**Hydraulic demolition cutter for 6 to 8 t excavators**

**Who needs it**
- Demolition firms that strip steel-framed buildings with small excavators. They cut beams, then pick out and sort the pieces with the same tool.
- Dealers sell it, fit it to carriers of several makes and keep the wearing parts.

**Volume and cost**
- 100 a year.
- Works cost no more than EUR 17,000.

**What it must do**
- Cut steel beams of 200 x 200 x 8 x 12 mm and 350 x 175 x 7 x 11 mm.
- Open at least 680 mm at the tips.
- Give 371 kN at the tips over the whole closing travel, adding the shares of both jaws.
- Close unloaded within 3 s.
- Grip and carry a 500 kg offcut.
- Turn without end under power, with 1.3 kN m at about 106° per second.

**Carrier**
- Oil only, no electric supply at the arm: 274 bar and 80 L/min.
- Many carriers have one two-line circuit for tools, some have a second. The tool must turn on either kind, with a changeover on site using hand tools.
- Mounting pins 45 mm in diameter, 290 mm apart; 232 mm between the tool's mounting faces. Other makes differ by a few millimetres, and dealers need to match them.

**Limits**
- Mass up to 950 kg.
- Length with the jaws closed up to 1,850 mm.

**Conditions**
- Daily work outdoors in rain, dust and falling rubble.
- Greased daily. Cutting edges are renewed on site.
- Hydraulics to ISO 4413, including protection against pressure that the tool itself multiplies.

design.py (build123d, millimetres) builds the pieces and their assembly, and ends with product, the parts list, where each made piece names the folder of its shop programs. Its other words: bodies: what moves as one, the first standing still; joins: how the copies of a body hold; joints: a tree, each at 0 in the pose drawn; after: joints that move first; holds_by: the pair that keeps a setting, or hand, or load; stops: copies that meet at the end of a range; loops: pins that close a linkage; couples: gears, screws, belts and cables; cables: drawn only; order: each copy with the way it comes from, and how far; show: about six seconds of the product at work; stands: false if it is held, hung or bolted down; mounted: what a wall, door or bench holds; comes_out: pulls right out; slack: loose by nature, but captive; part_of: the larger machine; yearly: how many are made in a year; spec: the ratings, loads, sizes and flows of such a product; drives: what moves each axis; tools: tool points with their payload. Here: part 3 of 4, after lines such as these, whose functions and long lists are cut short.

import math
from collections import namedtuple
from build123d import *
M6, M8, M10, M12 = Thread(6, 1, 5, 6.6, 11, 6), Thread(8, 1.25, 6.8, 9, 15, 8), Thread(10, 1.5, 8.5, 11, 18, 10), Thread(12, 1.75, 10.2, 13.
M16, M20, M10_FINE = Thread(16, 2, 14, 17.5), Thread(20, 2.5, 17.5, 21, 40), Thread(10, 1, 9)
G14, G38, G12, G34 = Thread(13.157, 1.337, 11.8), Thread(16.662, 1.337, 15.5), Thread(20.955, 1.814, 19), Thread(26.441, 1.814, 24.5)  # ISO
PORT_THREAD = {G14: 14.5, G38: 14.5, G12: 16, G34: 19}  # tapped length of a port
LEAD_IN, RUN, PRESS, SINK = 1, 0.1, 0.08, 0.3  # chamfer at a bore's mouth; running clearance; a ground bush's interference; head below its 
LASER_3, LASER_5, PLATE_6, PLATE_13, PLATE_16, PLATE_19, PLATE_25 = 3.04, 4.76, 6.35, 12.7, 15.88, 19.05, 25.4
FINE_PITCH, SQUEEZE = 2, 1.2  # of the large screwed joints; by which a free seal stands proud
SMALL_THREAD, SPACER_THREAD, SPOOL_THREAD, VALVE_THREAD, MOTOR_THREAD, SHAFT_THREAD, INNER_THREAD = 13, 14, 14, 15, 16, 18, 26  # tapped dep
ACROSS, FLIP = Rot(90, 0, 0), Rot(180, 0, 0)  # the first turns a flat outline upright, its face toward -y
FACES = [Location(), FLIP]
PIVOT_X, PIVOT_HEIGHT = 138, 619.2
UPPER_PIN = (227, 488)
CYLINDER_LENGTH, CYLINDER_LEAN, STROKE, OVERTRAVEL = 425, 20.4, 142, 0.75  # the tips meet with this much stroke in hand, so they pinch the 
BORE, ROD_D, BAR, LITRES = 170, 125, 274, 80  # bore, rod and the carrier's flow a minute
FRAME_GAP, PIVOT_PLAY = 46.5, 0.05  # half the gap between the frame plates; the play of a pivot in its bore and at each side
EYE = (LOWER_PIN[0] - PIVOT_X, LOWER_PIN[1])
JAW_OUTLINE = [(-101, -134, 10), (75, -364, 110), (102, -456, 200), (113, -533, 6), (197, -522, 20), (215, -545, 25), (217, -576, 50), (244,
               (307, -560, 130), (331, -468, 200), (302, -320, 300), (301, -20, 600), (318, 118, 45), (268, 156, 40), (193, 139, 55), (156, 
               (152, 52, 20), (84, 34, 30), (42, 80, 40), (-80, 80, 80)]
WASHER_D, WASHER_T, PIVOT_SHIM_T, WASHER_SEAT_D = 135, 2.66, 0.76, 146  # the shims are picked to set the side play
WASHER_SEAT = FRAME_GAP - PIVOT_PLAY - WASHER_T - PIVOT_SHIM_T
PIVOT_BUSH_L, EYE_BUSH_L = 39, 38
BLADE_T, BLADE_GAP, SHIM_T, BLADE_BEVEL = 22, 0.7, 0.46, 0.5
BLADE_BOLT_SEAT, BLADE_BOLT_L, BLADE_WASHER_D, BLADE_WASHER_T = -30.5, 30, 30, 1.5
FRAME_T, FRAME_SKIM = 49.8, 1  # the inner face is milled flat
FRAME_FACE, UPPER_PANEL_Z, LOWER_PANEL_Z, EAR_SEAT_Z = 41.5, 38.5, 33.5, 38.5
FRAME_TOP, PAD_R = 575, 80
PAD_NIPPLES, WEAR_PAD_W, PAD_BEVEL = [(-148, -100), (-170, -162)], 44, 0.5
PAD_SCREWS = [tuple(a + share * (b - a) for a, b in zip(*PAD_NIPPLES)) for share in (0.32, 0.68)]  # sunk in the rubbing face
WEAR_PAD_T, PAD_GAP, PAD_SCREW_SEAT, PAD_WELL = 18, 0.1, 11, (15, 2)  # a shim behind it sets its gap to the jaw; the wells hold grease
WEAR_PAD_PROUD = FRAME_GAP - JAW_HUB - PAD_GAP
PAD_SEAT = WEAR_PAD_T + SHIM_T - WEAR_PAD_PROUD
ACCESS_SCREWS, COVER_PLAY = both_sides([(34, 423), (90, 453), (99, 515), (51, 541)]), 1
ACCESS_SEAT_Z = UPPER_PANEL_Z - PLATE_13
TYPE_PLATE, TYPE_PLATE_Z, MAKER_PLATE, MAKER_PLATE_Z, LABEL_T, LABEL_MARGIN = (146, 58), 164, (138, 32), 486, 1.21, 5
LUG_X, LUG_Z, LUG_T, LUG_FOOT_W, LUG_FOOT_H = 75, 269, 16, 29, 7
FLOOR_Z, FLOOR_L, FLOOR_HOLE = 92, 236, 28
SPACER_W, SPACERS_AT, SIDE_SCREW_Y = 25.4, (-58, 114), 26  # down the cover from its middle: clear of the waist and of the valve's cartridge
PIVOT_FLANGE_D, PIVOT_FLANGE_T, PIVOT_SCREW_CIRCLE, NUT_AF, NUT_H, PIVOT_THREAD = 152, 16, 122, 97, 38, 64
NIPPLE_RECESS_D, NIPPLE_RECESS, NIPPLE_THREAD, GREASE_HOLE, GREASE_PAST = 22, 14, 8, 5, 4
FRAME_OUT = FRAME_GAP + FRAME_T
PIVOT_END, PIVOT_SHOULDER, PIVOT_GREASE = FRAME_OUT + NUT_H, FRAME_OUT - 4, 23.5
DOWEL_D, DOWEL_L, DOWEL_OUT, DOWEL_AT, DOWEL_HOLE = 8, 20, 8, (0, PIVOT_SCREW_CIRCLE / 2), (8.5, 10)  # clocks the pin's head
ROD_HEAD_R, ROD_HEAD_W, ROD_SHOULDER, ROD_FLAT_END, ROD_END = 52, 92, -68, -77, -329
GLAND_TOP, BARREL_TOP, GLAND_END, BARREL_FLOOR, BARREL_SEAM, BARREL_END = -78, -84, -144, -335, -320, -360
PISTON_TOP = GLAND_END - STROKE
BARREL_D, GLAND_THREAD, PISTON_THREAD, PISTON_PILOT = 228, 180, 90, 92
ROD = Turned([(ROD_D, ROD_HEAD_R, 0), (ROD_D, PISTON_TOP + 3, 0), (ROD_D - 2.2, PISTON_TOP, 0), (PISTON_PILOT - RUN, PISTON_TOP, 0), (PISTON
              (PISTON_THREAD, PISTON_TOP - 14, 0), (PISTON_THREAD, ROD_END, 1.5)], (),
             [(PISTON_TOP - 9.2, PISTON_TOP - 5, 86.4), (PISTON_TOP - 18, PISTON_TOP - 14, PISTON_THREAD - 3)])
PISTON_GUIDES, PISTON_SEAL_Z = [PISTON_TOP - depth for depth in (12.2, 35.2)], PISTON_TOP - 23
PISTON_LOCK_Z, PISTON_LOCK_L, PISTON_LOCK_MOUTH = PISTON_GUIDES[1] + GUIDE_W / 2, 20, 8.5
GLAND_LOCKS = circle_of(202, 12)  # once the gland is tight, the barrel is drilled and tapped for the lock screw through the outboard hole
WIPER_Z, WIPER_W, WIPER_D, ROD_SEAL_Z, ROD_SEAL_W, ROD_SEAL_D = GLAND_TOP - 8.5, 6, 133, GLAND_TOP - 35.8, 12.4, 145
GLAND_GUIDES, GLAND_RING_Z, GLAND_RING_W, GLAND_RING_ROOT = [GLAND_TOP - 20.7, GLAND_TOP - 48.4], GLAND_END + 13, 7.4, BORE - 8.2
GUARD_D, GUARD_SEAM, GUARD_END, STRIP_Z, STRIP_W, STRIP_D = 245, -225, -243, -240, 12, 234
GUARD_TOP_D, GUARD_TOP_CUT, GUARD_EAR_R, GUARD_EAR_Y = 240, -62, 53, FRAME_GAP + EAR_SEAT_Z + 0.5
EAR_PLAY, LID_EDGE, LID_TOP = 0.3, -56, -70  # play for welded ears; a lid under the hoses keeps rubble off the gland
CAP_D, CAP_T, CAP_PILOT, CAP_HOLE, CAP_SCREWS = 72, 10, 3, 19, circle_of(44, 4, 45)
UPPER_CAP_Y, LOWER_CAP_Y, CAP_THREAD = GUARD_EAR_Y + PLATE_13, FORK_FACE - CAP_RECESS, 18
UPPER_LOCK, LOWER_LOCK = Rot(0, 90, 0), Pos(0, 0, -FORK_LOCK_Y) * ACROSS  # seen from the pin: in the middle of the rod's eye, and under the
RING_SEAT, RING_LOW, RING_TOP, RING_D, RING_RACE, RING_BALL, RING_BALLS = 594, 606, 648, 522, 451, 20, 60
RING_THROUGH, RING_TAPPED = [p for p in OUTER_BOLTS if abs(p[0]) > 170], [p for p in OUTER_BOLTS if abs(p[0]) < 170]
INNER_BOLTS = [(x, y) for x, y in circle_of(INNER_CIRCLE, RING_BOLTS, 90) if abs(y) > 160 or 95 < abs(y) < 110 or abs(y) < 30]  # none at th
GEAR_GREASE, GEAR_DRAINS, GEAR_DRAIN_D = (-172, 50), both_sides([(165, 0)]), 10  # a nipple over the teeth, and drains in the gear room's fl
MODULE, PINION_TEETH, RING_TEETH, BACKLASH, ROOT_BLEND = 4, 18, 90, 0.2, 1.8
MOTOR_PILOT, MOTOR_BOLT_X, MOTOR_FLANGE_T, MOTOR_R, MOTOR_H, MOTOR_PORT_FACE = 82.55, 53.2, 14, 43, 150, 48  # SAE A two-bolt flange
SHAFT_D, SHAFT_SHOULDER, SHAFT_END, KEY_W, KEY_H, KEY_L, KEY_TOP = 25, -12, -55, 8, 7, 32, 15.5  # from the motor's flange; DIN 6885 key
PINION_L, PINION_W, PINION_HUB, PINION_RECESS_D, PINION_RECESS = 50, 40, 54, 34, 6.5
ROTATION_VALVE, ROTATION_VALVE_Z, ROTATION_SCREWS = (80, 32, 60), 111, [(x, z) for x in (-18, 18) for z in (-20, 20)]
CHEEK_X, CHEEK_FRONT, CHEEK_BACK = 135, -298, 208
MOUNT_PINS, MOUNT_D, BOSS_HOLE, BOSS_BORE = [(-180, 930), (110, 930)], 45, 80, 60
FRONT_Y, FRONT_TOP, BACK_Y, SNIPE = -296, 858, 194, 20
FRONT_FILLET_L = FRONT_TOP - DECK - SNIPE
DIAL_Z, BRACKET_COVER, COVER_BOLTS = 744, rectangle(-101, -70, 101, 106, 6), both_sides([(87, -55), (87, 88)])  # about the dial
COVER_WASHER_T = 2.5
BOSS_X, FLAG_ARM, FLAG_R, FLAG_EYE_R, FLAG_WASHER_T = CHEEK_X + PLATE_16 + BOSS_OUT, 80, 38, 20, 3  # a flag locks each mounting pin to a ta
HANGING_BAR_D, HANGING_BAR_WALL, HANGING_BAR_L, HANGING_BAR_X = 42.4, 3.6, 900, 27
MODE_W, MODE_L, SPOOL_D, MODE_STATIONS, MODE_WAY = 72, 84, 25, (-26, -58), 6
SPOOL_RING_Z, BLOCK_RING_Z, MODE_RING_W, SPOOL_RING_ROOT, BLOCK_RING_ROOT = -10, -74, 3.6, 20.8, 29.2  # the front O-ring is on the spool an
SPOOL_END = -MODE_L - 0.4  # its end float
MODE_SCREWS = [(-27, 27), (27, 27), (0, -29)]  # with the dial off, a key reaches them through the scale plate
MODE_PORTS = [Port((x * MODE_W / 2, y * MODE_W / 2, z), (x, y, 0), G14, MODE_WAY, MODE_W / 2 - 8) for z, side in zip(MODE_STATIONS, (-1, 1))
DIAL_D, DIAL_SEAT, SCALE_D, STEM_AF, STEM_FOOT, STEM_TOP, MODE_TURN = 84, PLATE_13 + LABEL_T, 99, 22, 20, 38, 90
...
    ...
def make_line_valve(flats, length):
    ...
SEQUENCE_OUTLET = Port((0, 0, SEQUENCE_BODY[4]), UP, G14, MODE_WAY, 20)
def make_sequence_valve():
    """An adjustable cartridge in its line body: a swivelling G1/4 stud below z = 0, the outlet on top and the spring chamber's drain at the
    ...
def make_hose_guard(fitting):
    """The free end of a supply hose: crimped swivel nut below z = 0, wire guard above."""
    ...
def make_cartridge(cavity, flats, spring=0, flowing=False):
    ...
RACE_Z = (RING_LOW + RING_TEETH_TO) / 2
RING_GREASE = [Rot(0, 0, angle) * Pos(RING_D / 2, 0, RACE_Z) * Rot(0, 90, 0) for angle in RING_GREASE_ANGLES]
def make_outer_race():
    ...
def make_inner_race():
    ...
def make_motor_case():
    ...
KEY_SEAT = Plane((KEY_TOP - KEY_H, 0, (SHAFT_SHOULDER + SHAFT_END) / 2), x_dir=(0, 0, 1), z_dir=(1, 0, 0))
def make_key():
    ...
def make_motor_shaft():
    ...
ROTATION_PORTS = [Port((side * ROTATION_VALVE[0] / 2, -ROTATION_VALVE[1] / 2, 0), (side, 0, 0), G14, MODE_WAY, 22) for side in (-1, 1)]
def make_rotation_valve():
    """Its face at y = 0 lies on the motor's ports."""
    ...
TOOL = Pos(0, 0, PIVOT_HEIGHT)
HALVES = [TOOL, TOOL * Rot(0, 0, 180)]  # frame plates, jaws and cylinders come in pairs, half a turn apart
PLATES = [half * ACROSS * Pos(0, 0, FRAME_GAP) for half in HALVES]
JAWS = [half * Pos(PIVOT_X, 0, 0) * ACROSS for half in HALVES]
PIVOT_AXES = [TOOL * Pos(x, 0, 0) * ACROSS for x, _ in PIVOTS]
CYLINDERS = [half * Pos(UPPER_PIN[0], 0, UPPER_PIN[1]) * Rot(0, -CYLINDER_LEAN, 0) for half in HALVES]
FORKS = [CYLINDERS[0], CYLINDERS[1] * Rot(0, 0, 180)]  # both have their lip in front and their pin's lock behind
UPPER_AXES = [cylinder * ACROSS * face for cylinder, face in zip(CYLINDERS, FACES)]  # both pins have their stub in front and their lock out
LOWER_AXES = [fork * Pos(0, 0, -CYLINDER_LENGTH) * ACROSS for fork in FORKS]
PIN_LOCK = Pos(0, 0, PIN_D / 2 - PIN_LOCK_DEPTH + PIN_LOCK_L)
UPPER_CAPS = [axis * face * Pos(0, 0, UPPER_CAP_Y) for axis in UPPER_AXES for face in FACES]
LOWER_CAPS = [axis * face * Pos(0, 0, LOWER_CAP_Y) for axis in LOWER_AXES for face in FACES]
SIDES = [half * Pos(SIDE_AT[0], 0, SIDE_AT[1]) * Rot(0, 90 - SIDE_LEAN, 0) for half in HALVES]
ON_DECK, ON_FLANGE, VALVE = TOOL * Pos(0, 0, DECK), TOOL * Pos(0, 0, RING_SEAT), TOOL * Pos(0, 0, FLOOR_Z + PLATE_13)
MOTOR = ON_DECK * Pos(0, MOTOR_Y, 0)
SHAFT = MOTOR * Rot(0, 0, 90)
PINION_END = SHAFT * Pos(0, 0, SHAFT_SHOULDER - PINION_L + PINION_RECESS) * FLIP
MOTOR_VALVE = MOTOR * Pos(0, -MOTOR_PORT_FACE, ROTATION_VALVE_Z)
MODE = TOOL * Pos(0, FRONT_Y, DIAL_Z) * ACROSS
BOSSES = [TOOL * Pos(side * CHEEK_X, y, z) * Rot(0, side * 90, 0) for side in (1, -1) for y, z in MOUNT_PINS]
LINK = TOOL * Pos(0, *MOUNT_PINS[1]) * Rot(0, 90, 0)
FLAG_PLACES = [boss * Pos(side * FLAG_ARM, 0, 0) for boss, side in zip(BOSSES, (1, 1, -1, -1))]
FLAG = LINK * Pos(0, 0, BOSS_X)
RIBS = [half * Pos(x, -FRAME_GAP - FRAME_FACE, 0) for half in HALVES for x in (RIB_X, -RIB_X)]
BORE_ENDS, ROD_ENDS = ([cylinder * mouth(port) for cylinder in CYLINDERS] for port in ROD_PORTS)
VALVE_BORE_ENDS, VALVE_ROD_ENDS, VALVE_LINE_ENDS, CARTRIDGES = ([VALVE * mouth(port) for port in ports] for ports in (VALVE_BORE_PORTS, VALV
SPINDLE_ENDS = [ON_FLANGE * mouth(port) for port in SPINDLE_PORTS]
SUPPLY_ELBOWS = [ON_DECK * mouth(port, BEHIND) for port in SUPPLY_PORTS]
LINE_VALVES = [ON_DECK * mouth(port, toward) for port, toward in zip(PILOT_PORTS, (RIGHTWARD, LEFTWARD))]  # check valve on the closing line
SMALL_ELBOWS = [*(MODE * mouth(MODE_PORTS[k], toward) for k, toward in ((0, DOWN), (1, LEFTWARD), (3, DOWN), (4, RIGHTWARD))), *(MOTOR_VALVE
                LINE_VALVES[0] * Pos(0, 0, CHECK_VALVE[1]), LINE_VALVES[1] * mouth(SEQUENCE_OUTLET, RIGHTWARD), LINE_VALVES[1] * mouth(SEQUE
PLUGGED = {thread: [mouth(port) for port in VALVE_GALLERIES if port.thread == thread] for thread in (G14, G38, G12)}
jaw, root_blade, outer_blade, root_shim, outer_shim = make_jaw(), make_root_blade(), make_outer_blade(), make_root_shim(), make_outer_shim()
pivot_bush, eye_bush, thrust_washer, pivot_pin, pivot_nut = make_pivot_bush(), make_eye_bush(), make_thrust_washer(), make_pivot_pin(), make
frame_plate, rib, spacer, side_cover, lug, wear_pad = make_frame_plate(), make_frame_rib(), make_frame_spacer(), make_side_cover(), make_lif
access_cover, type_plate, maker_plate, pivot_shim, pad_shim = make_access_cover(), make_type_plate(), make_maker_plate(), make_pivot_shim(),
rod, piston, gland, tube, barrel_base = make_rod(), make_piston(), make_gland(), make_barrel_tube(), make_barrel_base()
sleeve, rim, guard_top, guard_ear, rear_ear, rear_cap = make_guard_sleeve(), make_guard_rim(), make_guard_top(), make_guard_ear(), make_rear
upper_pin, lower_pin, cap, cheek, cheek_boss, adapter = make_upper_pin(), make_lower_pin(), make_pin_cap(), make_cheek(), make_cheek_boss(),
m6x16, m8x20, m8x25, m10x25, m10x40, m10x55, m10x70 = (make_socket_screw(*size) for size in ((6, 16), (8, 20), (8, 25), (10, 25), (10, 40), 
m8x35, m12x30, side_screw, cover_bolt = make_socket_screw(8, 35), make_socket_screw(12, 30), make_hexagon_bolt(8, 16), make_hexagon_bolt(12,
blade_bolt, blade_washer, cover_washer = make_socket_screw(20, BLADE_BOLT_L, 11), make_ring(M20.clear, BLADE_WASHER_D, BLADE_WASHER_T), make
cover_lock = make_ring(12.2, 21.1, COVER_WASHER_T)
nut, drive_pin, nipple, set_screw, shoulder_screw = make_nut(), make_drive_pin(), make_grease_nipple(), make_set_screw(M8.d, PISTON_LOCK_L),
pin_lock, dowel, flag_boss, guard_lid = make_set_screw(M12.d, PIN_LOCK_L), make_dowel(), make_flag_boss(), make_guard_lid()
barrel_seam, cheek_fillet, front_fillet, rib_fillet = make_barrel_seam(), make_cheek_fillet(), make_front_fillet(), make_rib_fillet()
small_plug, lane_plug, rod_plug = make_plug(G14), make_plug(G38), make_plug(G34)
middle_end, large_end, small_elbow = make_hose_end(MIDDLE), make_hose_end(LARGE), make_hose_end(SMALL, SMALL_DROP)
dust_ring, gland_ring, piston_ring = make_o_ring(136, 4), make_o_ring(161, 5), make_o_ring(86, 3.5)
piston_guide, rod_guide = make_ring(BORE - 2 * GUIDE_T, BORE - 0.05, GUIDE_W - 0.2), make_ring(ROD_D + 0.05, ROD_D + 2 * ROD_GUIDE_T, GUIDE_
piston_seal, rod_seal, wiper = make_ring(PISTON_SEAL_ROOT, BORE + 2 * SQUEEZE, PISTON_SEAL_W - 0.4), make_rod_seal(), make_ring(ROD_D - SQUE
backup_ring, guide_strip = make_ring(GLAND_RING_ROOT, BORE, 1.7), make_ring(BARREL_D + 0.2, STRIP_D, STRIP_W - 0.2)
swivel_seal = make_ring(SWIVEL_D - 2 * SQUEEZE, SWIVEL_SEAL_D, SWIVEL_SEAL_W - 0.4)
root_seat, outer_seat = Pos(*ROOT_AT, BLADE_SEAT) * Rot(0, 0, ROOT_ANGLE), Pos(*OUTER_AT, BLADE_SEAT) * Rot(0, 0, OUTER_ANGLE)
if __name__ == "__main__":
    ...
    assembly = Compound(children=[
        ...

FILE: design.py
        TOOL * Pos(0, FRONT_Y + PLATE_13, 0) * ACROSS * make_front_plate(),  # Front plate-1
        TOOL * Pos(0, BACK_Y + PLATE_13, 0) * ACROSS * make_back_plate(),  # Back plate-1
        *[place * cheek_boss for place in BOSSES],  # Cheek boss
        *[place * flag_boss for place in FLAG_PLACES],  # Flag boss
        *[ON_DECK * Pos(side * (CHEEK_X + PLATE_16 / 2), 0, 0) * cheek_fillet for side in (1, -1)],  # Cheek fillet
        *[TOOL * Pos(side * CHEEK_X, FRONT_Y, FRONT_TOP - FRONT_FILLET_L / 2) * Rot(0, turn, 0) * front_fillet for side, turn in ((1, 0), (-1, 180))],  # Front fillet
        *[place * adapter for place in BOSSES],  # Adapter boss
        LINK * make_link_pin(),  # Link pin-1
        FLAG * make_link_flag(),  # Link flag-1
        FLAG * Pos(FLAG_ARM, 0, PLATE_13) * make_ring(17, 30, FLAG_WASHER_T),  # Flag washer-1
        FLAG * Pos(FLAG_ARM, 0, PLATE_13 + FLAG_WASHER_T) * make_hexagon_bolt(16, 40),  # Flag bolt-1
        TOOL * Pos(HANGING_BAR_X, MOUNT_PINS[0][0], MOUNT_PINS[0][1] + (MOUNT_D - HANGING_BAR_D) / 2) * Rot(0, 90, 0) * make_hanging_bar(),  # Hanging bar-1
        MODE * make_bracket_cover(),  # Bracket cover-1
        *[MODE * Pos(x, y, PLATE_13) * cover_washer for x, y in COVER_BOLTS],  # Cover washer
        *[MODE * Pos(x, y, PLATE_13 + COVER_WASHER_T) * cover_lock for x, y in COVER_BOLTS],  # Cover lock washer
        *[MODE * Pos(x, y, PLATE_13 + 2 * COVER_WASHER_T) * cover_bolt for x, y in COVER_BOLTS],  # Cover bolt
        MODE * Pos(0, 0, PLATE_13) * make_dial_guard(),  # Dial guard-1
        MODE * Pos(0, 0, PLATE_13) * make_guard_fillet(),  # Guard fillet-1
        MODE * Pos(0, 0, PLATE_13) * make_scale_plate(),  # Scale plate-1

        *[MODE * Pos(x, y, DIAL_SEAT) * drive_pin for x, y in SCALE_PINS],  # Scale pin
        MODE * Pos(*STOP_AT, DIAL_SEAT) * make_button_screw(6, 10),  # Stop screw-1
        MODE * make_mode_block(),  # Mode block-1
        *[MODE * Pos(x, y, PLATE_13 - M6.head - SINK) * m6x16 for x, y in MODE_SCREWS],  # Mode screw
        *[MODE * mouth(port) * small_plug for port in MODE_PORTS[2::3]],  # Line plug
        MODE * make_mode_spool(),  # Mode spool-1
        MODE * Pos(0, 0, SPOOL_RING_Z) * make_o_ring(20, 2.65),  # Spool O-ring-1
        MODE * Pos(0, 0, BLOCK_RING_Z) * make_o_ring(SPOOL_D, 2.65),  # Block O-ring-1
        MODE * Pos(0, 0, DIAL_SEAT) * make_dial(),  # Dial-1
        MODE * Pos(0, 0, SPOOL_END) * FLIP * make_ring(8.4, 30, 1.5),  # Spool washer-1
        MODE * Pos(0, 0, SPOOL_END - 1.5) * FLIP * make_socket_screw(8, 12),  # Spool screw-1
        MODE * Pos(*LOCK_HOLES[0], DIAL_SEAT + LASER_3) * make_socket_screw(8, LOCK_L),  # Lock screw-1
        TOOL * make_outer_race(),  # Outer race-1
        *[TOOL * Pos(x, y, RING_LOW) * FLIP * m10x55 for x, y in RING_TAPPED],  # Ring screw
        *[TOOL * Pos(x, y, RING_LOW) * FLIP * m10x70 for x, y in RING_THROUGH],  # Ring bolt
        *[ON_DECK * Pos(x, y) * nut for x, y in RING_THROUGH],  # Ring nut
        *[TOOL * place * nipple for place in RING_GREASE],  # Ring nipple
        ON_DECK * Pos(*GEAR_GREASE) * nipple,  # Gear nipple-1
        MOTOR * make_motor_case(),  # Motor case-1
        *[ON_DECK * Pos(x, y, MOTOR_FLANGE_T) * m12x30 for x, y in MOTOR_BOLTS],  # Motor screw
        MOTOR_VALVE * make_rotation_valve(),  # Rotation valve-1
        *[MOTOR_VALVE * Pos(x, M8.head - ROTATION_VALVE[1], z) * ACROSS * m8x35 for x, z in ROTATION_SCREWS],  # Rotation valve screw
        SHAFT * make_motor_shaft(),  # Motor shaft-1
        SHAFT * KEY_SEAT.location * make_key(),  # Key-1
        SHAFT * Pos(0, 0, SHAFT_SHOULDER - PINION_L) * make_pinion(),  # Pinion-1
        PINION_END * make_pinion_plate(),  # Pinion plate-1
        PINION_END * Pos(0, 0, LASER_5) * make_ring(8.1, 14.8, 2),  # Pinion lock washer-1
        PINION_END * Pos(0, 0, LASER_5 + 2) * make_button_screw(8, 20),  # Pinion screw-1
        ON_DECK * make_swivel_housing(),  # Swivel housing-1
        *[ON_DECK * Pos(0, 0, z - SWIVEL_SEAL_W / 2) * swivel_seal for z in SWIVEL_SEALS],  # Swivel seal
        ON_DECK * Pos(0, 0, HOUSING_STEP / 2) * make_o_ring(HOUSING_RING_D, 4),  # Housing O-ring-1
        *[ON_DECK * Pos(x, y) * shoulder_screw for x, y in HOUSING_SCREWS],  # Housing screw
        ON_DECK * Pos(0, 0, SWIVEL_H) * make_swivel_cover(),  # Swivel cover-1
        *[ON_DECK * Pos(x, y, SWIVEL_H + LASER_5) * m6x16 for x, y in SWIVEL_COVER_SCREWS],  # Swivel cover screw
        SUPPLY_ELBOWS[0] * make_hose_end(MAIN, MAIN_DROP),  # Main elbow-1
        SUPPLY_ELBOWS[1] * make_hose_end(LARGE, LARGE_DROP),  # Supply elbow-1
        *[place * small_elbow for place in SMALL_ELBOWS],  # Small elbow
        LINE_VALVES[0] * make_line_valve(*CHECK_VALVE),  # Check valve-1
        LINE_VALVES[1] * make_sequence_valve(),  # Sequence valve-1
        TOOL * Pos(*HANGING_HOSES[0], HOSE_END_Z) * make_hose_guard(LARGE),  # Supply hose end-1
        TOOL * Pos(*HANGING_HOSES[1], HOSE_END_Z) * make_hose_guard(MAIN),  # Main hose end-1
        TOOL * make_inner_race(),  # Inner race-1
        *[TOOL * Pos(x, y, FRAME_TOP) * FLIP * m10x40 for x, y in INNER_BOLTS],  # Flange screw
        TOOL * Pos(0, 0, FRAME_TOP) * make_frame_flange(),  # Frame flange-1
        *[place * frame_plate for place in PLATES],  # Frame plate
        *[place * Pos(PLATE_25 / 2, 0, 0) * Rot(0, 0, -90) * ACROSS * rib for place in RIBS],  # Frame rib
        *[place * Pos(0, 0, FRAME_TOP) * Rot(0, 180, 0) * rib_fillet for place in RIBS],  # Rib fillet
        TOOL * Pos(0, 0, FLOOR_Z) * make_frame_floor(),  # Frame floor-1
        *[place * Pos(x, 0, 0) * spacer for place in SIDES for x in SPACERS_AT],  # Frame spacer
        *[place * Pos(x, LUG_Z, LOWER_PANEL_Z) * Plane.YZ.location * lug for place in PLATES for x in (LUG_X, -LUG_X)],  # Lifting lug
        *[place * side_cover for place in SIDES],  # Side cover
        *[place * Pos(x, y, LASER_5) * side_screw for place in SIDES for x, y in SIDE_SCREWS],  # Side screw
        *[place * Pos(0, 0, ACCESS_SEAT_Z) * access_cover for place in PLATES],  # Access cover
        *[place * Pos(x, y, UPPER_PANEL_Z - M8.head - SINK) * m8x20 for place in PLATES for x, y in ACCESS_SCREWS],  # Access screw
        *[place * Pos(0, MAKER_PLATE_Z, UPPER_PANEL_Z) * maker_plate for place in PLATES],  # Maker plate
        *[place * Pos(x, y, UPPER_PANEL_Z + LABEL_T) * drive_pin for place in PLATES for x, y in label_holes(MAKER_PLATE, MAKER_PLATE_Z)],  # Maker pin
        *[place * Pos(0, TYPE_PLATE_Z, LOWER_PANEL_Z) * type_plate for place in PLATES],  # Type plate
        *[place * Pos(x, y, LOWER_PANEL_Z + LABEL_T) * drive_pin for place in PLATES for x, y in label_holes(TYPE_PLATE, TYPE_PLATE_Z)],  # Type pin
        *[place * Pos(0, 0, PAD_SEAT - SHIM_T) * pad_shim for place in PLATES],  # Pad shim
        *[place * Pos(0, 0, -WEAR_PAD_PROUD) * wear_pad for place in PLATES],  # Wear pad
        *[place * Pos(x, y, PAD_SCREW_SEAT - WEAR_PAD_PROUD) * FLIP * m8x20 for place in PLATES for x, y in PAD_SCREWS],  # Pad screw
        *[place * Pos(x, y, FRAME_FACE - NIPPLE_RECESS) * nipple for place in PLATES for x, y in PAD_NIPPLES],  # Pad nipple
        ON_FLANGE * make_swivel_spindle(),  # Swivel spindle-1
        *[ON_FLANGE * Pos(x, y, SWIVEL_FLANGE_T) * m10x25 for x, y in SPINDLE_SCREWS],  # Spindle screw
        VALVE * make_speed_valve_block(),  # Speed valve block-1
        CARTRIDGES[0] * make_cartridge(THREE_PORT, 32, 22, flowing=True),  # Counterbalance cartridge-1
        CARTRIDGES[1] * make_cartridge(THREE_PORT, 32),  # Regeneration cartridge-1
        CARTRIDGES[2] * make_cartridge(TWO_PORT, 22, 16),  # Relief cartridge-1
        *[VALVE * place * small_plug for place in PLUGGED[G14]],  # Gallery plug
        *[VALVE * place * lane_plug for place in PLUGGED[G38]],  # Lane plug
        VALVE * PLUGGED[G12][0] * make_plug(G12),  # Main plug-1
        *[VALVE * Pos(x, y, -PLATE_13) * FLIP * m8x25 for x, y in VALVE_SCREWS],  # Valve screw
        SPINDLE_ENDS[0] * make_hose_end(MAIN, reach=MAIN_REACH),  # Main spindle end-1
        SPINDLE_ENDS[1] * make_hose_end(LARGE, reach=LARGE_REACH),  # Large spindle end-1
        VALVE_LINE_ENDS[0] * make_hose_end(MAIN),  # Main valve end-1
        *[place * large_end for place in (VALVE_LINE_ENDS[1], *VALVE_BORE_ENDS)],  # Large hose end
        *[place * middle_end for place in VALVE_ROD_ENDS],  # Valve hose end
        *[axis * pivot_pin for axis in PIVOT_AXES],  # Pivot pin
        *[axis * Pos(*DOWEL_AT, DOWEL_OUT - DOWEL_L - FRAME_OUT) * dowel for axis in PIVOT_AXES],  # Pivot dowel
        *[axis * Pos(0, 0, FRAME_OUT) * pivot_nut for axis in PIVOT_AXES],  # Pivot nut
        *[place * Pos(x, y, FRAME_T + PIVOT_FLANGE_T - M10.head - SINK) * m10x25 for place in PLATES for x, y in PIVOT_SCREWS],  # Pivot screw
        *[axis * face * Pos(0, 0, end - NIPPLE_RECESS) * nipple for axis in PIVOT_AXES for face, end in zip(FACES, (PIVOT_END, FRAME_OUT + PIVOT_FLANGE_T))],  # Pivot nipple
        *[place * Pos(x, y) * eye_bush for place in PLATES for x, y in UPPER_PINS],  # Frame bush
        *[place * jaw for place in JAWS],  # Jaw
        *[place * face * Pos(0, 0, PIVOT_GREASE - PIVOT_BUSH_L / 2) * pivot_bush for place in JAWS for face in FACES],  # Pivot bush
        *[place * Pos(*EYE) * face * eye_bush for place in JAWS for face in FACES],  # Jaw bush
        *[place * face * Pos(0, 0, WASHER_SEAT) * pivot_shim for place in JAWS for face in FACES],  # Pivot shim
        *[place * face * Pos(0, 0, WASHER_SEAT + PIVOT_SHIM_T) * thrust_washer for place in JAWS for face in FACES],  # Thrust washer
        *[place * face * Pos(0, 0, (WASHER_SEAT + FRAME_GAP) / 2) * dust_ring for place in JAWS for face in FACES],  # Dust ring
        *[place * root_seat * root_shim for place in JAWS],  # Root shim
        *[place * outer_seat * outer_shim for place in JAWS],  # Outer shim
        *[place * root_seat * Pos(0, 0, SHIM_T) * root_blade for place in JAWS],  # Root blade
        *[place * outer_seat * Pos(0, 0, SHIM_T) * outer_blade for place in JAWS],  # Outer blade
        *[place * Pos(x, y, BLADE_BOLT_SEAT) * FLIP * blade_washer for place in JAWS for x, y in BLADE_BOLTS],  # Blade washer
        *[place * Pos(x, y, BLADE_BOLT_SEAT - BLADE_WASHER_T) * FLIP * blade_bolt for place in JAWS for x, y in BLADE_BOLTS],  # Blade bolt
        *[place * rod for place in CYLINDERS],  # Rod
        *[place * ROD_SIDE_WAY * rod_plug for place in CYLINDERS],  # Rod plug
        *[place * large_end for place in BORE_ENDS],  # Bore hose end
        *[place * middle_end for place in ROD_ENDS],  # Rod hose end
        *[place * Pos(0, 0, sum(ROD.grooves[0][:2]) / 2) * piston_ring for place in CYLINDERS],  # Piston O-ring
        *[place * piston for place in CYLINDERS],  # Piston
        *[place * Pos(PISTON_THREAD / 2 + PISTON_LOCK_L, 0, PISTON_LOCK_Z) * Rot(0, 90, 0) * set_screw for place in CYLINDERS],  # Piston lock
        *[place * Pos(0, 0, PISTON_SEAL_Z) * piston_seal for place in CYLINDERS],  # Piston seal
        *[place * Pos(0, 0, z) * piston_guide for place in CYLINDERS for z in PISTON_GUIDES],  # Piston guide
        *[place * sleeve for place in CYLINDERS],  # Guard sleeve
        *[place * rim for place in CYLINDERS],  # Guard rim
        *[place * Pos(0, 0, STRIP_Z) * guide_strip for place in CYLINDERS],  # Guide strip
        *[place * Pos(0, 0, ROD_SHOULDER) * guard_top for place in CYLINDERS],  # Guard top
        *[place * Pos(0, 0, LID_TOP - LASER_3) * guard_lid for place in CYLINDERS],  # Guard lid
        *[place * ACROSS * Pos(0, 0, GUARD_EAR_Y) * guard_ear for place in FORKS],  # Guard ear
        *[place * ACROSS * Pos(0, 0, -UPPER_CAP_Y) * rear_ear for place in FORKS],  # Rear guard ear
        *[axis * upper_pin for axis in UPPER_AXES],  # Upper pin
        *[axis * UPPER_LOCK * PIN_LOCK * pin_lock for axis in UPPER_AXES],  # Upper lock
        *[place * cap for place in UPPER_CAPS[::2]],  # Upper cap
        *[place * rear_cap for place in UPPER_CAPS[1::2]],  # Upper rear cap
        *[place * Pos(x, y, CAP_T - M8.head - SINK) * m8x20 for place in UPPER_CAPS for x, y in CAP_SCREWS],  # Upper cap screw
        *[place * Pos(0, 0, -CAP_PILOT) * nipple for place in UPPER_CAPS],  # Upper nipple
        *[place * tube for place in CYLINDERS],  # Barrel tube
        *[place * barrel_base for place in FORKS],  # Barrel base
        *[place * barrel_seam for place in CYLINDERS],  # Barrel seam
        *[place * gland for place in CYLINDERS],  # Gland
        *[place * Pos(*GLAND_LOCKS[0], GLAND_TOP) * m6x16 for place in CYLINDERS],  # Gland lock
        *[place * Pos(0, 0, WIPER_Z) * wiper for place in CYLINDERS],  # Wiper
        *[place * Pos(0, 0, ROD_SEAL_Z + 0.4) * rod_seal for place in CYLINDERS],  # Rod seal
        *[place * Pos(0, 0, z) * rod_guide for place in CYLINDERS for z in GLAND_GUIDES],  # Rod guide
        *[place * Pos(0, 0, GLAND_RING_Z + 2.85) * gland_ring for place in CYLINDERS],  # Gland O-ring
        *[place * Pos(0, 0, GLAND_RING_Z + GLAND_RING_W - 1.7) * backup_ring for place in CYLINDERS],  # Back-up ring
        *[axis * lower_pin for axis in LOWER_AXES],  # Lower pin
        *[axis * LOWER_LOCK * PIN_LOCK * pin_lock for axis in LOWER_AXES],  # Lower lock
        *[place * cap for place in LOWER_CAPS[::2]],  # Lower cap
        *[place * rear_cap for place in LOWER_CAPS[1::2]],  # Lower rear cap
        *[place * Pos(x, y, CAP_T - M8.head - SINK) * m8x20 for place in LOWER_CAPS for x, y in CAP_SCREWS],  # Lower cap screw
        *[place * Pos(0, 0, -CAP_PILOT) * nipple for place in LOWER_CAPS],  # Lower nipple
    ])

# ================================================================ the product
BLACK, GREY, SILVER, BRIGHT, ZINC = "#26282a paint", "#5a5c5c paint", "#c8cacc paint", "bright steel", "zinc steel"
S355, C45, ALLOY, BRONZE, STAINLESS = "structural steel S355", "steel C45", "alloy steel 42CrMo4", "phosphor bronze", "stainless steel 304"  # 42CrMo4 comes tempered to 32 HRC
WEAR, CASED = "wear steel 450 HB", "case-hardening steel 16MnCr5"


def made(folder, material, finish, *threads):
    return {"folder": folder, "material": material, "finish": finish, **({"threads": list(threads)} if threads else {})}


def bought(name, material, finish, grams, *threads):
    return {"bought": name, "material": material, "finish": finish, "grams": grams, **({"threads": list(threads)} if threads else {})}


def standard(name, finish="blackened steel"):
    return {"bought": name, "finish": finish}


def threaded(male, d, pitch, start, end):
    return {"male": male, "d": d, "pitch": pitch, "from": list(start), "to": list(end)}


def stud(thread, length):
    return threaded(True, thread.d, thread.pitch, (0, 0, 0), (0, 0, -length))


def tapped(thread, place, depth):
    return threaded(False, thread.d, thread.pitch, place.position, (place * Pos(0, 0, -depth)).position)


def fine(male, d, top, bottom):
    return threaded(male, d, FINE_PITCH, (0, 0, top), (0, 0, bottom))


def plug(thread, size, grams):
    return bought(f"screw plug {size} with captive elastomer seal, steel, 400 bar", "mild steel S235", ZINC, grams, stud(thread, PLUGS[thread][2]))


def hose_end(fitting, name, grams):
    return bought(f"crimped hydraulic hose {name}, male stud with captive seal, steel, 350 bar", "mild steel S235", ZINC, grams, stud(fitting.thread, fitting.stud))


def line_valve(name, grams, *ports):
    return bought(f"in-line hydraulic {name}, G1/4, 350 bar", C45, ZINC, grams, stud(G14, SMALL.stud), *(tapped(G14, place, PORT_THREAD[G14]) for place in ports))


def cartridge(name, cavity, grams):
    return bought(f"screw-in cartridge {name}, 350 bar", C45, ZINC, grams, stud(cavity.thread, cavity.tapped - CAVITY_SPARE))


def weld_metal(finish, grams):
    return bought("MAG filler wire G3Si1, ISO 14341, as laid", S355, finish, grams)


def seal(name, material, grams):
    return bought(name, material, "#30343a plastic", grams)


def band(section, fits, grams, grade="fabric-reinforced phenolic", material="phenolic laminate"):
    return {**seal(f"guide band {section}, {grade}, off the roll, cut for a {fits}", material, grams), "flexible": True}


RING_NAME, MOTOR_NAME = "four-point ball slewing ring 522 x 54, internal gear m4 z90, sealed", "orbital hydraulic motor 160 cm3, SAE A flange, 25 mm keyed shaft, 140 bar"
DRIVE_PIN = bought("grooved pin 3 x 6, round head, steel, ISO 8746", "mild steel", ZINC, 0.5)
NIPPLE = bought("grease nipple M10x1, DIN 71412 A, straight", "mild steel", "blackened steel", 6.1, stud(M10_FINE, 5.5))
PIECES = {  # name: (copies, what it is)
    "Bracket base": (1, made("bracket_base", S355, BLACK)),
    "Cheek": (2, made("cheek", S355, BLACK)),
    "Front plate": (1, made("front_plate", S355, BLACK)),
    "Back plate": (1, made("back_plate", S355, BLACK)),
    "Cheek boss": (4, made("cheek_boss", S355, BLACK)),
    "Flag boss": (4, made("flag_boss", S355, BLACK)),
    "Cheek fillet": (2, weld_metal(BLACK, 140)),
    "Front fillet": (2, weld_metal(BLACK, 19)),
    "Adapter boss": (4, made("adapter_boss", ALLOY, "blackened steel")),
    "Link pin": (1, made("link_pin", ALLOY, "blackened steel")),
    "Link flag": (1, made("link_flag", S355, "blackened steel")),
    "Flag washer": (1, standard("ISO7089 M16")),
    "Flag bolt": (1, standard("ISO4017 M16x40")),
    "Hanging bar": (1, made("hanging_bar", "mild steel S235", ZINC)),
    "Bracket cover": (1, made("bracket_cover", S355, BLACK)),
    "Cover washer": (4, standard("ISO7089 M12", BLACK)),
    "Cover lock washer": (4, bought("spring lock washer M12, DIN 127 B, 12.2 x 21.1 x 2.5", "spring steel", BLACK, 3.8)),
    "Cover bolt": (4, standard("ISO4017 M12x30", BLACK)),
    "Dial guard": (1, made("dial_guard", S355, BLACK)),
    "Guard fillet": (1, weld_metal(BLACK, 15)),
    "Scale plate": (1, made("scale_plate", STAINLESS, "stainless steel")),
    "Scale pin": (2, DRIVE_PIN),
    "Stop screw": (1, standard("ISO7380 M6x10", ZINC)),
    "Mode block": (1, made("mode_block", C45, "blackened steel")),
    "Mode screw": (3, standard("ISO4762 M6x16")),
    "Line plug": (2, plug(G14, "G1/4", 16)),
    "Mode spool": (1, made("mode_spool", S355, "blackened steel")),
    "Spool O-ring": (1, {"bought": "ORING 20x2.65", "material": "rubber NBR"}),
    "Block O-ring": (1, {"bought": "ORING 25x2.65", "material": "rubber NBR"}),
    "Dial": (1, made("dial", STAINLESS, "stainless steel")),
    "Spool washer": (1, bought("large or penny washer M8, 30 x 1.5, zinc steel", "mild steel", ZINC, 7.7)),
    "Spool screw": (1, standard("ISO4762 M8x12")),
    "Lock screw": (1, standard("ISO4762 M8x16")),
    "Outer race": (1, bought(RING_NAME, ALLOY, BLACK, 17300, *(tapped(M10_FINE, place, NIPPLE_THREAD) for place in RING_GREASE))),
    "Ring screw": (len(RING_TAPPED), standard("ISO4762 M10x55", BLACK)),
    "Ring bolt": (len(RING_THROUGH), standard("ISO4762 M10x70", BLACK)),
    "Ring nut": (len(RING_THROUGH), standard("ISO4032 M10", BLACK)),  # class 10
    "Ring nipple": (len(RING_GREASE), NIPPLE),
    "Gear nipple": (1, NIPPLE),

    "Motor case": (1, bought(MOTOR_NAME, "cast iron", BLACK, 6300,
                             *(tapped(M8, Pos(x, -MOTOR_PORT_FACE, ROTATION_VALVE_Z + z) * ACROSS, MOTOR_THREAD) for x, z in ROTATION_SCREWS))),
    "Motor screw": (2, standard("ISO4762 M12x30")),
    "Rotation valve": (1, bought("motor-mounted counterbalance and cross-port relief valve, G1/4, 138 bar", C45, ZINC, 1100,
                                 *(tapped(G14, mouth(port), PORT_THREAD[G14]) for port in ROTATION_PORTS))),
    "Rotation valve screw": (4, standard("ISO4762 M8x35")),
    "Motor shaft": (1, bought(MOTOR_NAME, ALLOY, BRIGHT, 700, tapped(M8, Pos(0, 0, SHAFT_END) * FLIP, SHAFT_THREAD))),
    "Key": (1, bought("parallel key DIN6885 A 8 x 7 x 32, steel C45", C45, BRIGHT, 13.3)),
    "Pinion": (1, made("pinion", CASED, BRIGHT)),
    "Pinion plate": (1, made("pinion_plate", S355, "blackened steel")),
    "Pinion lock washer": (1, bought("spring lock washer M8, DIN 127 B, 8.1 x 14.8 x 2", "spring steel", "blackened steel", 1.6)),
    "Pinion screw": (1, standard("ISO7380 M8x20")),
    "Swivel housing": (1, made("swivel_housing", "ductile iron", BLACK)),
    "Swivel seal": (3, seal("rotary swivel seal 70 x 81 x 4.6, polyurethane on an NBR energiser, 400 bar", "TPU", 8)),
    "Housing O-ring": (1, {"bought": "ORING 100x4", "material": "rubber NBR"}),
    "Housing screw": (4, bought("shoulder screw 10 x 10, M8, ISO 7379, 12.9", "alloy steel 12.9", "blackened steel", 20.4, threaded(True, M8.d, M8.pitch, (0, 0, -2.8), (0, 0, -SHOULDER_THREAD)))),
    "Swivel cover": (1, made("swivel_cover", S355, BLACK)),
    "Swivel cover screw": (4, standard("ISO4762 M6x16")),
    "Main elbow": (1, hose_end(MAIN, "elbow G3/4", 470)),
    "Supply elbow": (1, hose_end(LARGE, "elbow G1/2", 230)),
    "Small elbow": (len(SMALL_ELBOWS), hose_end(SMALL, "elbow G1/4", 80)),
    "Check valve": (1, line_valve("check valve", 85, Pos(0, 0, CHECK_VALVE[1]))),
    "Sequence valve": (1, line_valve("sequence valve, adjustable, externally drained, set to 200 bar, with a 1.7 orifice in its outlet", 860, mouth(SEQUENCE_OUTLET), mouth(SEQUENCE_DRAIN))),
    "Supply hose end": (1, bought("crimped hydraulic hose end G1/2, swivel nut, with spring guard, 350 bar", "mild steel S235", ZINC, 390)),
    "Main hose end": (1, bought("crimped hydraulic hose end G3/4, swivel nut, with spring guard, 350 bar", "mild steel S235", ZINC, 640)),
    "Inner race": (1, bought(RING_NAME, ALLOY, BLACK, 18400, *(tapped(M10, Pos(x, y, RING_SEAT) * FLIP, INNER_THREAD) for x, y in INNER_BOLTS))),
    "Flange screw": (len(INNER_BOLTS), standard("ISO4762 M10x40", BLACK)),
    "Frame flange": (1, made("frame_flange", S355, BLACK)),
    "Frame plate": (2, made("frame_plate", WEAR, BLACK)),
    "Frame rib": (4, made("frame_rib", S355, BLACK)),
    "Rib fillet": (4, weld_metal(BLACK, 19)),
    "Frame floor": (1, made("frame_floor", S355, BLACK)),
    "Frame spacer": (4, made("frame_spacer", S355, BLACK)),
    "Lifting lug": (4, made("lifting_lug", S355, BLACK)),
    "Side cover": (2, made("side_cover", S355, BLACK)),
    "Side screw": (8, standard("ISO4017 M8x16", BLACK)),
    "Access cover": (2, made("access_cover", S355, BLACK)),
    "Access screw": (16, standard("ISO4762 M8x20", BLACK)),
    "Maker plate": (2, made("maker_plate", STAINLESS, "stainless steel")),
    "Maker pin": (12, DRIVE_PIN),
    "Type plate": (2, made("type_plate", STAINLESS, "stainless steel")),
    "Type pin": (12, DRIVE_PIN),
    "Pad shim": (2, made("pad_shim", STAINLESS, "stainless steel")),
    "Wear pad": (2, made("wear_pad", BRONZE, "bronze")),
    "Pad screw": (4, standard("ISO4762 M8x20")),
    "Pad nipple": (4, NIPPLE),
    "Swivel spindle": (1, made("swivel_spindle", ALLOY, "chrome")),
    "Spindle screw": (4, standard("ISO4762 M10x25")),
    "Speed valve block": (1, made("speed_valve_block", C45, "blackened steel")),
    "Counterbalance cartridge": (1, cartridge("counterbalance valve, size 12, 120 L/min, piloted open at 150 bar", THREE_PORT, 330)),
    "Regeneration cartridge": (1, cartridge("pilot-to-close check valve, size 12, 120 L/min", THREE_PORT, 240)),
    "Relief cartridge": (1, cartridge("relief valve, vented spring, M20x1.5, 95 L/min, set to 300 bar", TWO_PORT, 150)),
    "Gallery plug": (len(PLUGGED[G14]), plug(G14, "G1/4", 16)),
    "Lane plug": (len(PLUGGED[G38]), plug(G38, "G3/8", 25)),
    "Main plug": (1, plug(G12, "G1/2", 48)),
    "Valve screw": (3, standard("ISO4762 M8x25")),
    "Main spindle end": (1, hose_end(MAIN, "end G3/4 on a long adapter", 580)),
    "Large spindle end": (1, hose_end(LARGE, "end G1/2 on a long adapter", 430)),
    "Main valve end": (1, hose_end(MAIN, "end G3/4", 400)),
    "Large hose end": (3, hose_end(LARGE, "end G1/2", 190)),
    "Valve hose end": (2, hose_end(MIDDLE, "end G3/8", 110)),
    "Pivot pin": (2, made("pivot_pin", ALLOY, BLACK, fine(True, PIVOT_THREAD, PIVOT_END, PIVOT_SHOULDER + 4))),
    "Pivot dowel": (2, standard("ISO2338 8x20", BRIGHT)),
    "Pivot nut": (2, made("pivot_nut", ALLOY, BLACK, fine(False, PIVOT_THREAD, NUT_H, 0))),
    "Pivot screw": (24, standard("ISO4762 M10x25", BLACK)),
    "Pivot nipple": (4, NIPPLE),
    "Frame bush": (4, made("eye_bush", CASED, BRIGHT)),
    "Jaw": (2, made("jaw", WEAR, GREY)),
    "Pivot bush": (4, made("pivot_bush", CASED, BRIGHT)),
    "Jaw bush": (4, made("eye_bush", CASED, BRIGHT)),
    "Pivot shim": (4, made("pivot_shim", STAINLESS, "stainless steel")),
    "Thrust washer": (4, made("thrust_washer", BRONZE, "bronze")),
    "Dust ring": (4, {"bought": "ORING 136x4", "material": "rubber NBR"}),
    "Root shim": (2, made("root_shim", STAINLESS, "stainless steel")),
    "Outer shim": (2, made("outer_shim", STAINLESS, "stainless steel")),
    "Root blade": (2, made("root_blade", ALLOY, BRIGHT)),
    "Outer blade": (2, made("outer_blade", ALLOY, BRIGHT)),
    "Blade washer": (14, bought("ribbed safety washer M20, 21 x 30 x 1.5, spring steel", "spring steel", "blackened steel", 4.2)),
    "Blade bolt": (14, bought("low head socket cap screw DIN 7984 M20x30, class 010.9", ALLOY, "blackened steel", 125, stud(M20, BLADE_BOLT_L))),
    "Rod": (2, made("rod", ALLOY, "chrome", fine(True, PISTON_THREAD, PISTON_TOP - 18, ROD_END))),
    "Rod plug": (2, plug(G34, "G3/4", 80)),
    "Bore hose end": (2, hose_end(LARGE, "end G1/2", 190)),
    "Rod hose end": (2, hose_end(MIDDLE, "end G3/8", 110)),
    "Piston O-ring": (2, {"bought": "ORING 86x3.5", "material": "rubber NBR"}),  # 90 Shore A: it takes the full pressure from either side, without back-up rings
    "Piston": (2, made("piston", C45, BRIGHT, fine(False, PISTON_THREAD, PISTON_TOP - 16, BARREL_FLOOR))),
    "Piston lock": (2, standard("ISO4026 M8x20")),
    "Piston seal": (2, seal("hydraulic piston seal 170 x 154 x 7.6, polyurethane on an NBR energiser, 400 bar", "TPU", 38)),
    "Piston guide": (4, band("9.5 x 2", "170 bore", 13)),
    "Guard sleeve": (2, made("guard_sleeve", S355, SILVER)),
    "Guard rim": (2, made("guard_rim", S355, SILVER)),
    "Guide strip": (2, band("11.8 x 2.9", "228 barrel", 75, "PTFE and bronze", "PTFE")),
    "Guard top": (2, made("guard_top", S355, SILVER)),
    "Guard lid": (2, made("guard_lid", S355, SILVER)),
    "Guard ear": (2, made("guard_ear", S355, SILVER)),
    "Rear guard ear": (2, made("rear_guard_ear", S355, SILVER)),
    "Upper pin": (2, made("upper_pin", ALLOY, BRIGHT)),
    "Upper lock": (2, standard("ISO4026 M12x20")),
    "Upper cap": (2, made("pin_cap", C45, SILVER)),
    "Upper rear cap": (2, made("rear_cap", C45, SILVER)),
    "Upper cap screw": (16, standard("ISO4762 M8x20", SILVER)),
    "Upper nipple": (4, NIPPLE),
    "Barrel tube": (2, made("barrel_tube", S355, SILVER, fine(False, GLAND_THREAD, BARREL_TOP, BARREL_TOP - 30))),
    "Barrel base": (2, made("barrel_base", S355, SILVER)),
    "Barrel seam": (2, weld_metal(SILVER, 1490)),
    "Gland": (2, made("gland", C45, ZINC, fine(True, GLAND_THREAD, BARREL_TOP - 4, BARREL_TOP - 27))),
    "Gland lock": (2, standard("ISO4762 M6x16")),
    "Wiper": (2, seal("hydraulic wiper 125 x 133 x 5.6, polyurethane", "TPU", 11)),
    "Rod seal": (2, seal("hydraulic rod seal 125 x 145 x 12, polyurethane u-cup, 400 bar", "TPU", 50)),
    "Rod guide": (4, band("9.5 x 1.5", "125 rod", 7)),
    "Gland O-ring": (2, {"bought": "ORING 161x5", "material": "rubber NBR"}),
    "Back-up ring": (2, seal("back-up ring 161.8 x 170 x 1.7, NBR 90", "rubber NBR", 5)),
    "Lower pin": (2, made("lower_pin", ALLOY, BRIGHT)),
    "Lower lock": (2, standard("ISO4026 M12x20")),
    "Lower cap": (2, made("pin_cap", C45, SILVER)),
    "Lower rear cap": (2, made("rear_cap", C45, SILVER)),
    "Lower cap screw": (16, standard("ISO4762 M8x20", SILVER)),
    "Lower nipple": (4, NIPPLE),
}
RIGHT, LEFT = FRONT, BACK = 0, 1


def every(*names):
    return [f"{name}-{k + 1}" for name in names for k in range(PIECES[name][0])]


def halved(side, *names):
    """The copies on the right or in front (0), or on the left or behind (1)."""
    return [copy for name in names for k, copy in enumerate(every(name)) if 2 * k // PIECES[name][0] == side]


def quartered(side, face, *names):
    """The copies of one side that lie on its first or second face."""
    return [copy for name in names for k, copy in enumerate(every(name)) if 4 * k // PIECES[name][0] == 2 * side + face]


def way(place, local=(0, 0, 1)):
    return [round(v, 6) for v in (place * Pos(*local)).position - place.position]


def put(pieces, coming_from, travel):
    return {"put": pieces if isinstance(pieces, list) else [pieces], "from": list(coming_from), "travel": travel}


def wound(pieces):
    return {"put": pieces, "in_place": "wound"}


def group(name, *steps):
    return {"group": name, "steps": list(steps)}


def screwed(name, places, travel=70):
    return [put(copy, way(place), travel) for copy, place in zip(every(name), places)]


def weld(first, *others):
    return [[first, other, "weld"] for other in others]


def pressed(pieces, into):
    return [[piece, into, "press"] for piece in pieces]


def jaw_angle(stroke):
    """How far a jaw has closed at that stroke."""
    span, lever = math.hypot(UPPER_PIN[0] - PIVOT_X, UPPER_PIN[1]), math.hypot(*EYE)
    corner = lambda length: math.degrees(math.acos((span ** 2 + lever ** 2 - length ** 2) / (2 * span * lever)))
    return corner(CYLINDER_LENGTH + stroke) - corner(CYLINDER_LENGTH)


def jaw_steps(side):
    jaw, blades = JAWS[side], halved(side, "Root shim", "Outer shim", "Root blade", "Outer blade")
    faces = [way(jaw * face) for face in FACES]
    return group(f"jaw {side + 1}", {"put": halved(side, "Jaw")},
                 *(put(quartered(side, face, "Pivot bush", "Jaw bush"), faces[face], 60) for face in (0, 1)),
                 *(put(quartered(side, face, name), faces[face], 20) for face in (0, 1) for name in ("Pivot shim", "Thrust washer", "Dust ring")),
                 *(put(copy, faces[0], 90) for copy in blades), put(halved(side, "Blade washer"), faces[1], 30), put(halved(side, "Blade bolt"), faces[1], 70))


def cylinder_steps(side):
    own = lambda *names: halved(side, *names)
    head, foot, out, inboard = (way(CYLINDERS[side], local) for local in ((0, 0, 1), (0, 0, -1), (1, 0, 0), (-1, 0, 0)))
    gland, piston, barrel, guard = (f"{name} {side + 1}" for name in ("gland", "piston", "barrel", "guard"))
    return group(f"cylinder {side + 1}", {"put": own("Rod")}, put(own("Rod plug"), foot, 30),
                 group(gland, {"put": own("Gland")}, wound(own("Rod guide")), put(own("Rod seal"), foot, 50), put(own("Wiper"), head, 20),
                       put(own("Back-up ring"), foot, 30), put(own("Gland O-ring"), foot, 30)),
                 put("@" + gland, foot, 270), put(own("Piston O-ring"), foot, 60), put(own("Piston"), foot, 70), put(own("Piston lock"), out, 70),
                 put(own("Piston seal"), foot, 40), wound(own("Piston guide")),
                 group(barrel, {"put": own("Barrel base")}, *(put(own(name), head, 20) for name in ("Barrel seam", "Barrel tube"))), put("@" + barrel, foot, 270), put(own("Gland lock"), head, 30),
                 group(guard, {"put": own("Guard sleeve")}, put(own("Guard rim"), foot, 20), *(put(own(name), head, 20) for name in ("Guard lid", "Guard top")),
                       put(own("Guard ear", "Rear guard ear"), head, 20), wound(own("Guide strip"))),
                 put("@" + guard, head, 310), put(own("Bore hose end"), inboard, 30), put(own("Rod hose end"), inboard, 30))


def pinning_steps(side, end, axes, lock):
    faces = [way(axes[side] * face) for face in FACES]
    return [put(halved(side, f"{end} pin"), faces[BACK], 210), put(halved(side, f"{end} lock"), way(axes[side] * lock), 35),
            *(put(copies, faces[face], 40) for face, cap in ((FRONT, "cap"), (BACK, "rear cap"))
              for copies in (quartered(side, face, f"{end} nipple"), halved(side, f"{end} {cap}"), quartered(side, face, f"{end} cap screw")))]


def panel_steps(side):
    own, out, flank = lambda name: halved(side, name), way(PLATES[side]), lambda lift: way(SIDES[side], (0, 0, lift))
    return [*(put(own(name), out, 40) for name in ("Access cover", "Access screw", "Maker plate", "Maker pin", "Type plate", "Type pin")),
            *({"put": own(name), "path": [flank(lift), [0, -200, 0]]} for name, lift in (("Side cover", 16), ("Side screw", 22)))]


def hose_tail(body, place, fitting, drop=0, reach=0, entering=False):
    """Where a hose leaves its end fitting, or enters it."""
    tail = place * tail_place(drop, reach) * Pos(0, 0, fitting.length)
    return [body, list(tail.position), way(tail, (0, 0, -1 if entering else 1))]


def hose(fitting, *through):
    return {"d": fitting.hose, "finish": "black rubber", "through": list(through)}


def via(body, x, y, z, heading):
    return [body, [x, y, PIVOT_HEIGHT + z], list(heading)]


def small_tail(k, entering=False):
    return hose_tail("bracket", SMALL_ELBOWS[k], SMALL, SMALL_DROP, entering=entering)


def loop_hose(first, second):
    """A half circle between two small elbows that point the same way."""
    start, end = small_tail(first), small_tail(second, True)
    chord = Vector(end[1]) - Vector(start[1])
    return hose(SMALL, start, ["bracket", list(Vector(start[1]) + chord / 2 + Vector(start[2]) * chord.length / 2), list(chord.normalized())], end)


def drain_hose():
    """From the sequence valve's spring chamber down to the closing line."""
    start, end = small_tail(8), small_tail(9, True)
    return hose(SMALL, start, ["bracket", [end[1][0], start[1][1], (start[1][2] + end[1][2]) / 2], DOWN], end)


def line_hose(k, fitting, reach):
    """From the swivel down to the speed-up valve, in a shallow S."""
    return hose(fitting, hose_tail("frame", SPINDLE_ENDS[k], fitting, reach=reach), hose_tail("frame", VALVE_LINE_ENDS[k], fitting, entering=True))


def supply_hose(side, elbow, fitting, drop):
    (x, y), start = HANGING_HOSES[side], hose_tail("bracket", elbow, fitting, drop)
    window = ["bracket", [start[1][0], BACK_Y + 3 * PLATE_13, start[1][2]], BEHIND]
    return hose(fitting, start, window, *(via(f"{SIDE_NAMES[side]} hose end", x, y, z, DOWN) for z in (HOSE_END_Z + HOSE_GUARD_L, HOSE_END_Z)))


def cylinder_hose(side, fitting, at_valve, at_rod):
    return hose(fitting, hose_tail("frame", at_valve[side], fitting), hose_tail(f"{SIDE_NAMES[side]} rod", at_rod[side], fitting, entering=True))


def oil(first, inlet, second, outlet, bore):
    inside = lambda place, port: list((place * mouth(port) * Pos(0, 0, -2)).position)
    return {"of": "hydraulic oil", "bar": BAR, "in": inside(first, inlet), "out": inside(second, outlet), "bore": bore}


SIDE_NAMES = ("right", "left")
CLOSED = round(jaw_angle(STROKE), 2)
THRUST = round(BAR / 10 * math.pi * BORE ** 2 / 4, -3)
CLOSING_SPEED = round(LITRES * 1e6 / 60 / (2 * math.pi * ROD_D ** 2 / 4))  # unloaded, the speed-up valve leaves only the rods' volume to fill
LOCK_OUT = 360 * math.ceil(LOCK_L / M8.pitch)
SLEW_RATIO = RING_TEETH / PINION_TEETH
JAW_TIP_AT = JAW_OUTLINE[7][:2]
TIP_FORCE = 371000
MOTOR_SET = ["Motor shaft-1", "Key-1", "Pinion-1", "Pinion plate-1", "Pinion lock washer-1", "Pinion screw-1"]
CARTRIDGE_NAMES = ("Counterbalance cartridge", "Regeneration cartridge", "Relief cartridge")
product = {
    "name": "Twin-cylinder demolition cutter",
    "yearly": 100,
    "part_of": "hydraulic excavator",
    "stands": False,
    "mounted": every("Hanging bar"),
    "pieces": {name: piece for name, (_, piece) in PIECES.items()},
    "bodies": {
        "bracket": every("Bracket base"),
        "frame": every("Inner race", "Flange screw", "Frame flange", "Frame plate", "Frame rib", "Rib fillet", "Frame floor", "Frame spacer", "Lifting lug", "Side cover", "Side screw",
                       "Access cover", "Access screw", "Maker plate", "Maker pin", "Type plate", "Type pin", "Pad shim", "Wear pad", "Pad screw", "Pad nipple", "Swivel spindle", "Spindle screw",
                       "Speed valve block", *CARTRIDGE_NAMES, "Gallery plug", "Lane plug", "Main plug", "Valve screw", "Main spindle end", "Large spindle end", "Main valve end",
                       "Large hose end", "Valve hose end", "Pivot pin", "Pivot dowel", "Pivot nut", "Pivot screw", "Pivot nipple", "Frame bush"),
        "pinion": MOTOR_SET,
        "dial": every("Mode spool", "Spool O-ring", "Dial", "Spool washer", "Spool screw"),
        "lock screw": every("Lock screw"),
        "right hose end": every("Supply hose end"),
        "left hose end": every("Main hose end"),
        **{f"{name} {body}": halved(side, *names) for side, name in enumerate(SIDE_NAMES) for body, names in {
            "jaw": ("Jaw", "Pivot bush", "Jaw bush", "Pivot shim", "Thrust washer", "Dust ring", "Root shim", "Outer shim", "Root blade", "Outer blade", "Blade washer", "Blade bolt"),
            "rod": ("Rod", "Rod plug", "Bore hose end", "Rod hose end", "Piston O-ring", "Piston", "Piston lock", "Piston seal", "Piston guide", "Guard sleeve", "Guard rim",
                    "Guide strip", "Guard lid", "Guard top", "Guard ear", "Rear guard ear", "Upper pin", "Upper lock", "Upper cap", "Upper rear cap", "Upper cap screw", "Upper nipple"),
            "barrel": ("Barrel tube", "Barrel base", "Barrel seam", "Gland", "Gland lock", "Wiper", "Rod seal", "Rod guide", "Gland O-ring", "Back-up ring", "Lower pin", "Lower lock",
                       "Lower cap", "Lower rear cap", "Lower cap screw", "Lower nipple"),
        }.items()},
    },
    # Plates and bosses are MAG fillet-welded, the frame plates and the link pin with preheat; the dial is TIG-welded to its spool with 309L wire.
    # The frame is welded in a jig, with distance rings between the pivot pads and its flange bolted to a strongback; bosses and guard ears are welded on mandrels.
    # The weld toes at the feet of the ribs, the lugs and the upper spacers are ground and peened. The barrel's seam is welded through the whole wall.
    # Screws are class 10.9 or 12.9. All but the dial's lock screw and those with a lock washer are set in threadlocker.
    "joins": [
        *weld("Bracket base-1", *every("Cheek", "Front plate", "Back plate")), *weld("Bracket cover-1", "Dial guard-1"), *weld("Frame flange-1", *every("Frame plate", "Frame rib")),
        *pressed(every("Scale pin"), "Bracket cover-1"), ["Dial-1", "Mode spool-1", "weld"], *([adapter, "Hanging bar-1", "rests"] for adapter in every("Adapter boss")[::2]),
        *([adapter, boss, "press"] for adapter, boss in zip(every("Adapter boss"), every("Cheek boss"))), *weld("Link pin-1", "Link flag-1"),
        *weld("Guard fillet-1", "Bracket cover-1", "Dial guard-1"), *(join for bead, rib in zip(every("Rib fillet"), every("Frame rib")) for join in weld(bead, "Frame flange-1", rib)),
        *(join for side in (0, 1) for join in (
            *weld(f"Cheek-{side + 1}", "Front plate-1", "Back plate-1", *halved(side, "Cheek boss", "Flag boss", "Cheek fillet", "Front fillet")),
            *weld("Bracket base-1", *halved(side, "Cheek fillet")), *weld("Front plate-1", *halved(side, "Front fillet")), *pressed(halved(side, "Pivot dowel"), f"Pivot pin-{side + 1}"),
            *weld(f"Frame plate-{side + 1}", *every("Frame floor", "Frame spacer"), *halved(side, "Frame rib", "Lifting lug")),
            *pressed(halved(side, "Frame bush", "Type pin"), f"Frame plate-{side + 1}"), *pressed(halved(side, "Maker pin"), f"Access cover-{side + 1}"),
            *pressed(halved(side, "Pivot bush", "Jaw bush"), f"Jaw-{side + 1}"),
            *weld(f"Barrel seam-{side + 1}", *halved(side, "Barrel tube", "Barrel base")), *weld(f"Guard sleeve-{side + 1}", *halved(side, "Guard rim", "Guard lid", "Guard top")),
            *weld(f"Guard top-{side + 1}", *halved(side, "Guard ear", "Rear guard ear")))),
    ],
    "joints": [
        {"name": "slew", "type": "hinge", "on": "bracket", "moves": "frame", "at": [0, 0, PIVOT_HEIGHT + RACE_Z], "axis": UP},
        {"name": "motor", "type": "hinge", "on": "bracket", "moves": "pinion", "at": list(MOTOR.position), "axis": UP},
        *(joint for side, name in enumerate(SIDE_NAMES) for joint in (  # the stroke sets the range of the two hinges: 33 degrees of jaw, 4 of swing
            {"name": f"{name} swing", "type": "hinge", "on": "frame", "moves": f"{name} rod", "at": list(CYLINDERS[side].position), "axis": way(HALVES[side], BEHIND)},
            {"name": f"{name} cylinder", "type": "slide", "on": f"{name} rod", "moves": f"{name} barrel", "at": list((CYLINDERS[side] * Pos(0, 0, GLAND_END)).position),
             "axis": way(CYLINDERS[side], DOWN), "range": [0, STROKE]},
            {"name": f"{name} jaw", "type": "hinge", "on": "frame", "moves": f"{name} jaw", "at": list(JAWS[side].position), "axis": way(HALVES[side], BEHIND)})),
        *({"name": f"{name} hose", "type": "ball", "on": "bracket", "moves": f"{name} hose end", "at": [*at, PIVOT_HEIGHT + HOSE_END_Z + HOSE_GUARD_L], "axis": UP, "slack": True}
          for name, at in zip(SIDE_NAMES, HANGING_HOSES)),
        {"name": "mode lock", "type": "screw", "on": "bracket", "moves": "lock screw", "at": list((MODE * Pos(*LOCK_HOLES[0], PLATE_13)).position), "axis": AHEAD, "pitch": M8.pitch,
         "range": [0, LOCK_OUT], "comes_out": True},
        {"name": "mode", "type": "hinge", "on": "bracket", "moves": "dial", "at": list(MODE.position), "axis": AHEAD, "range": [0, MODE_TURN], "after": {"mode lock": LOCK_OUT},
         "holds_by": ["Lock screw-1", "Dial-1"]},
    ],
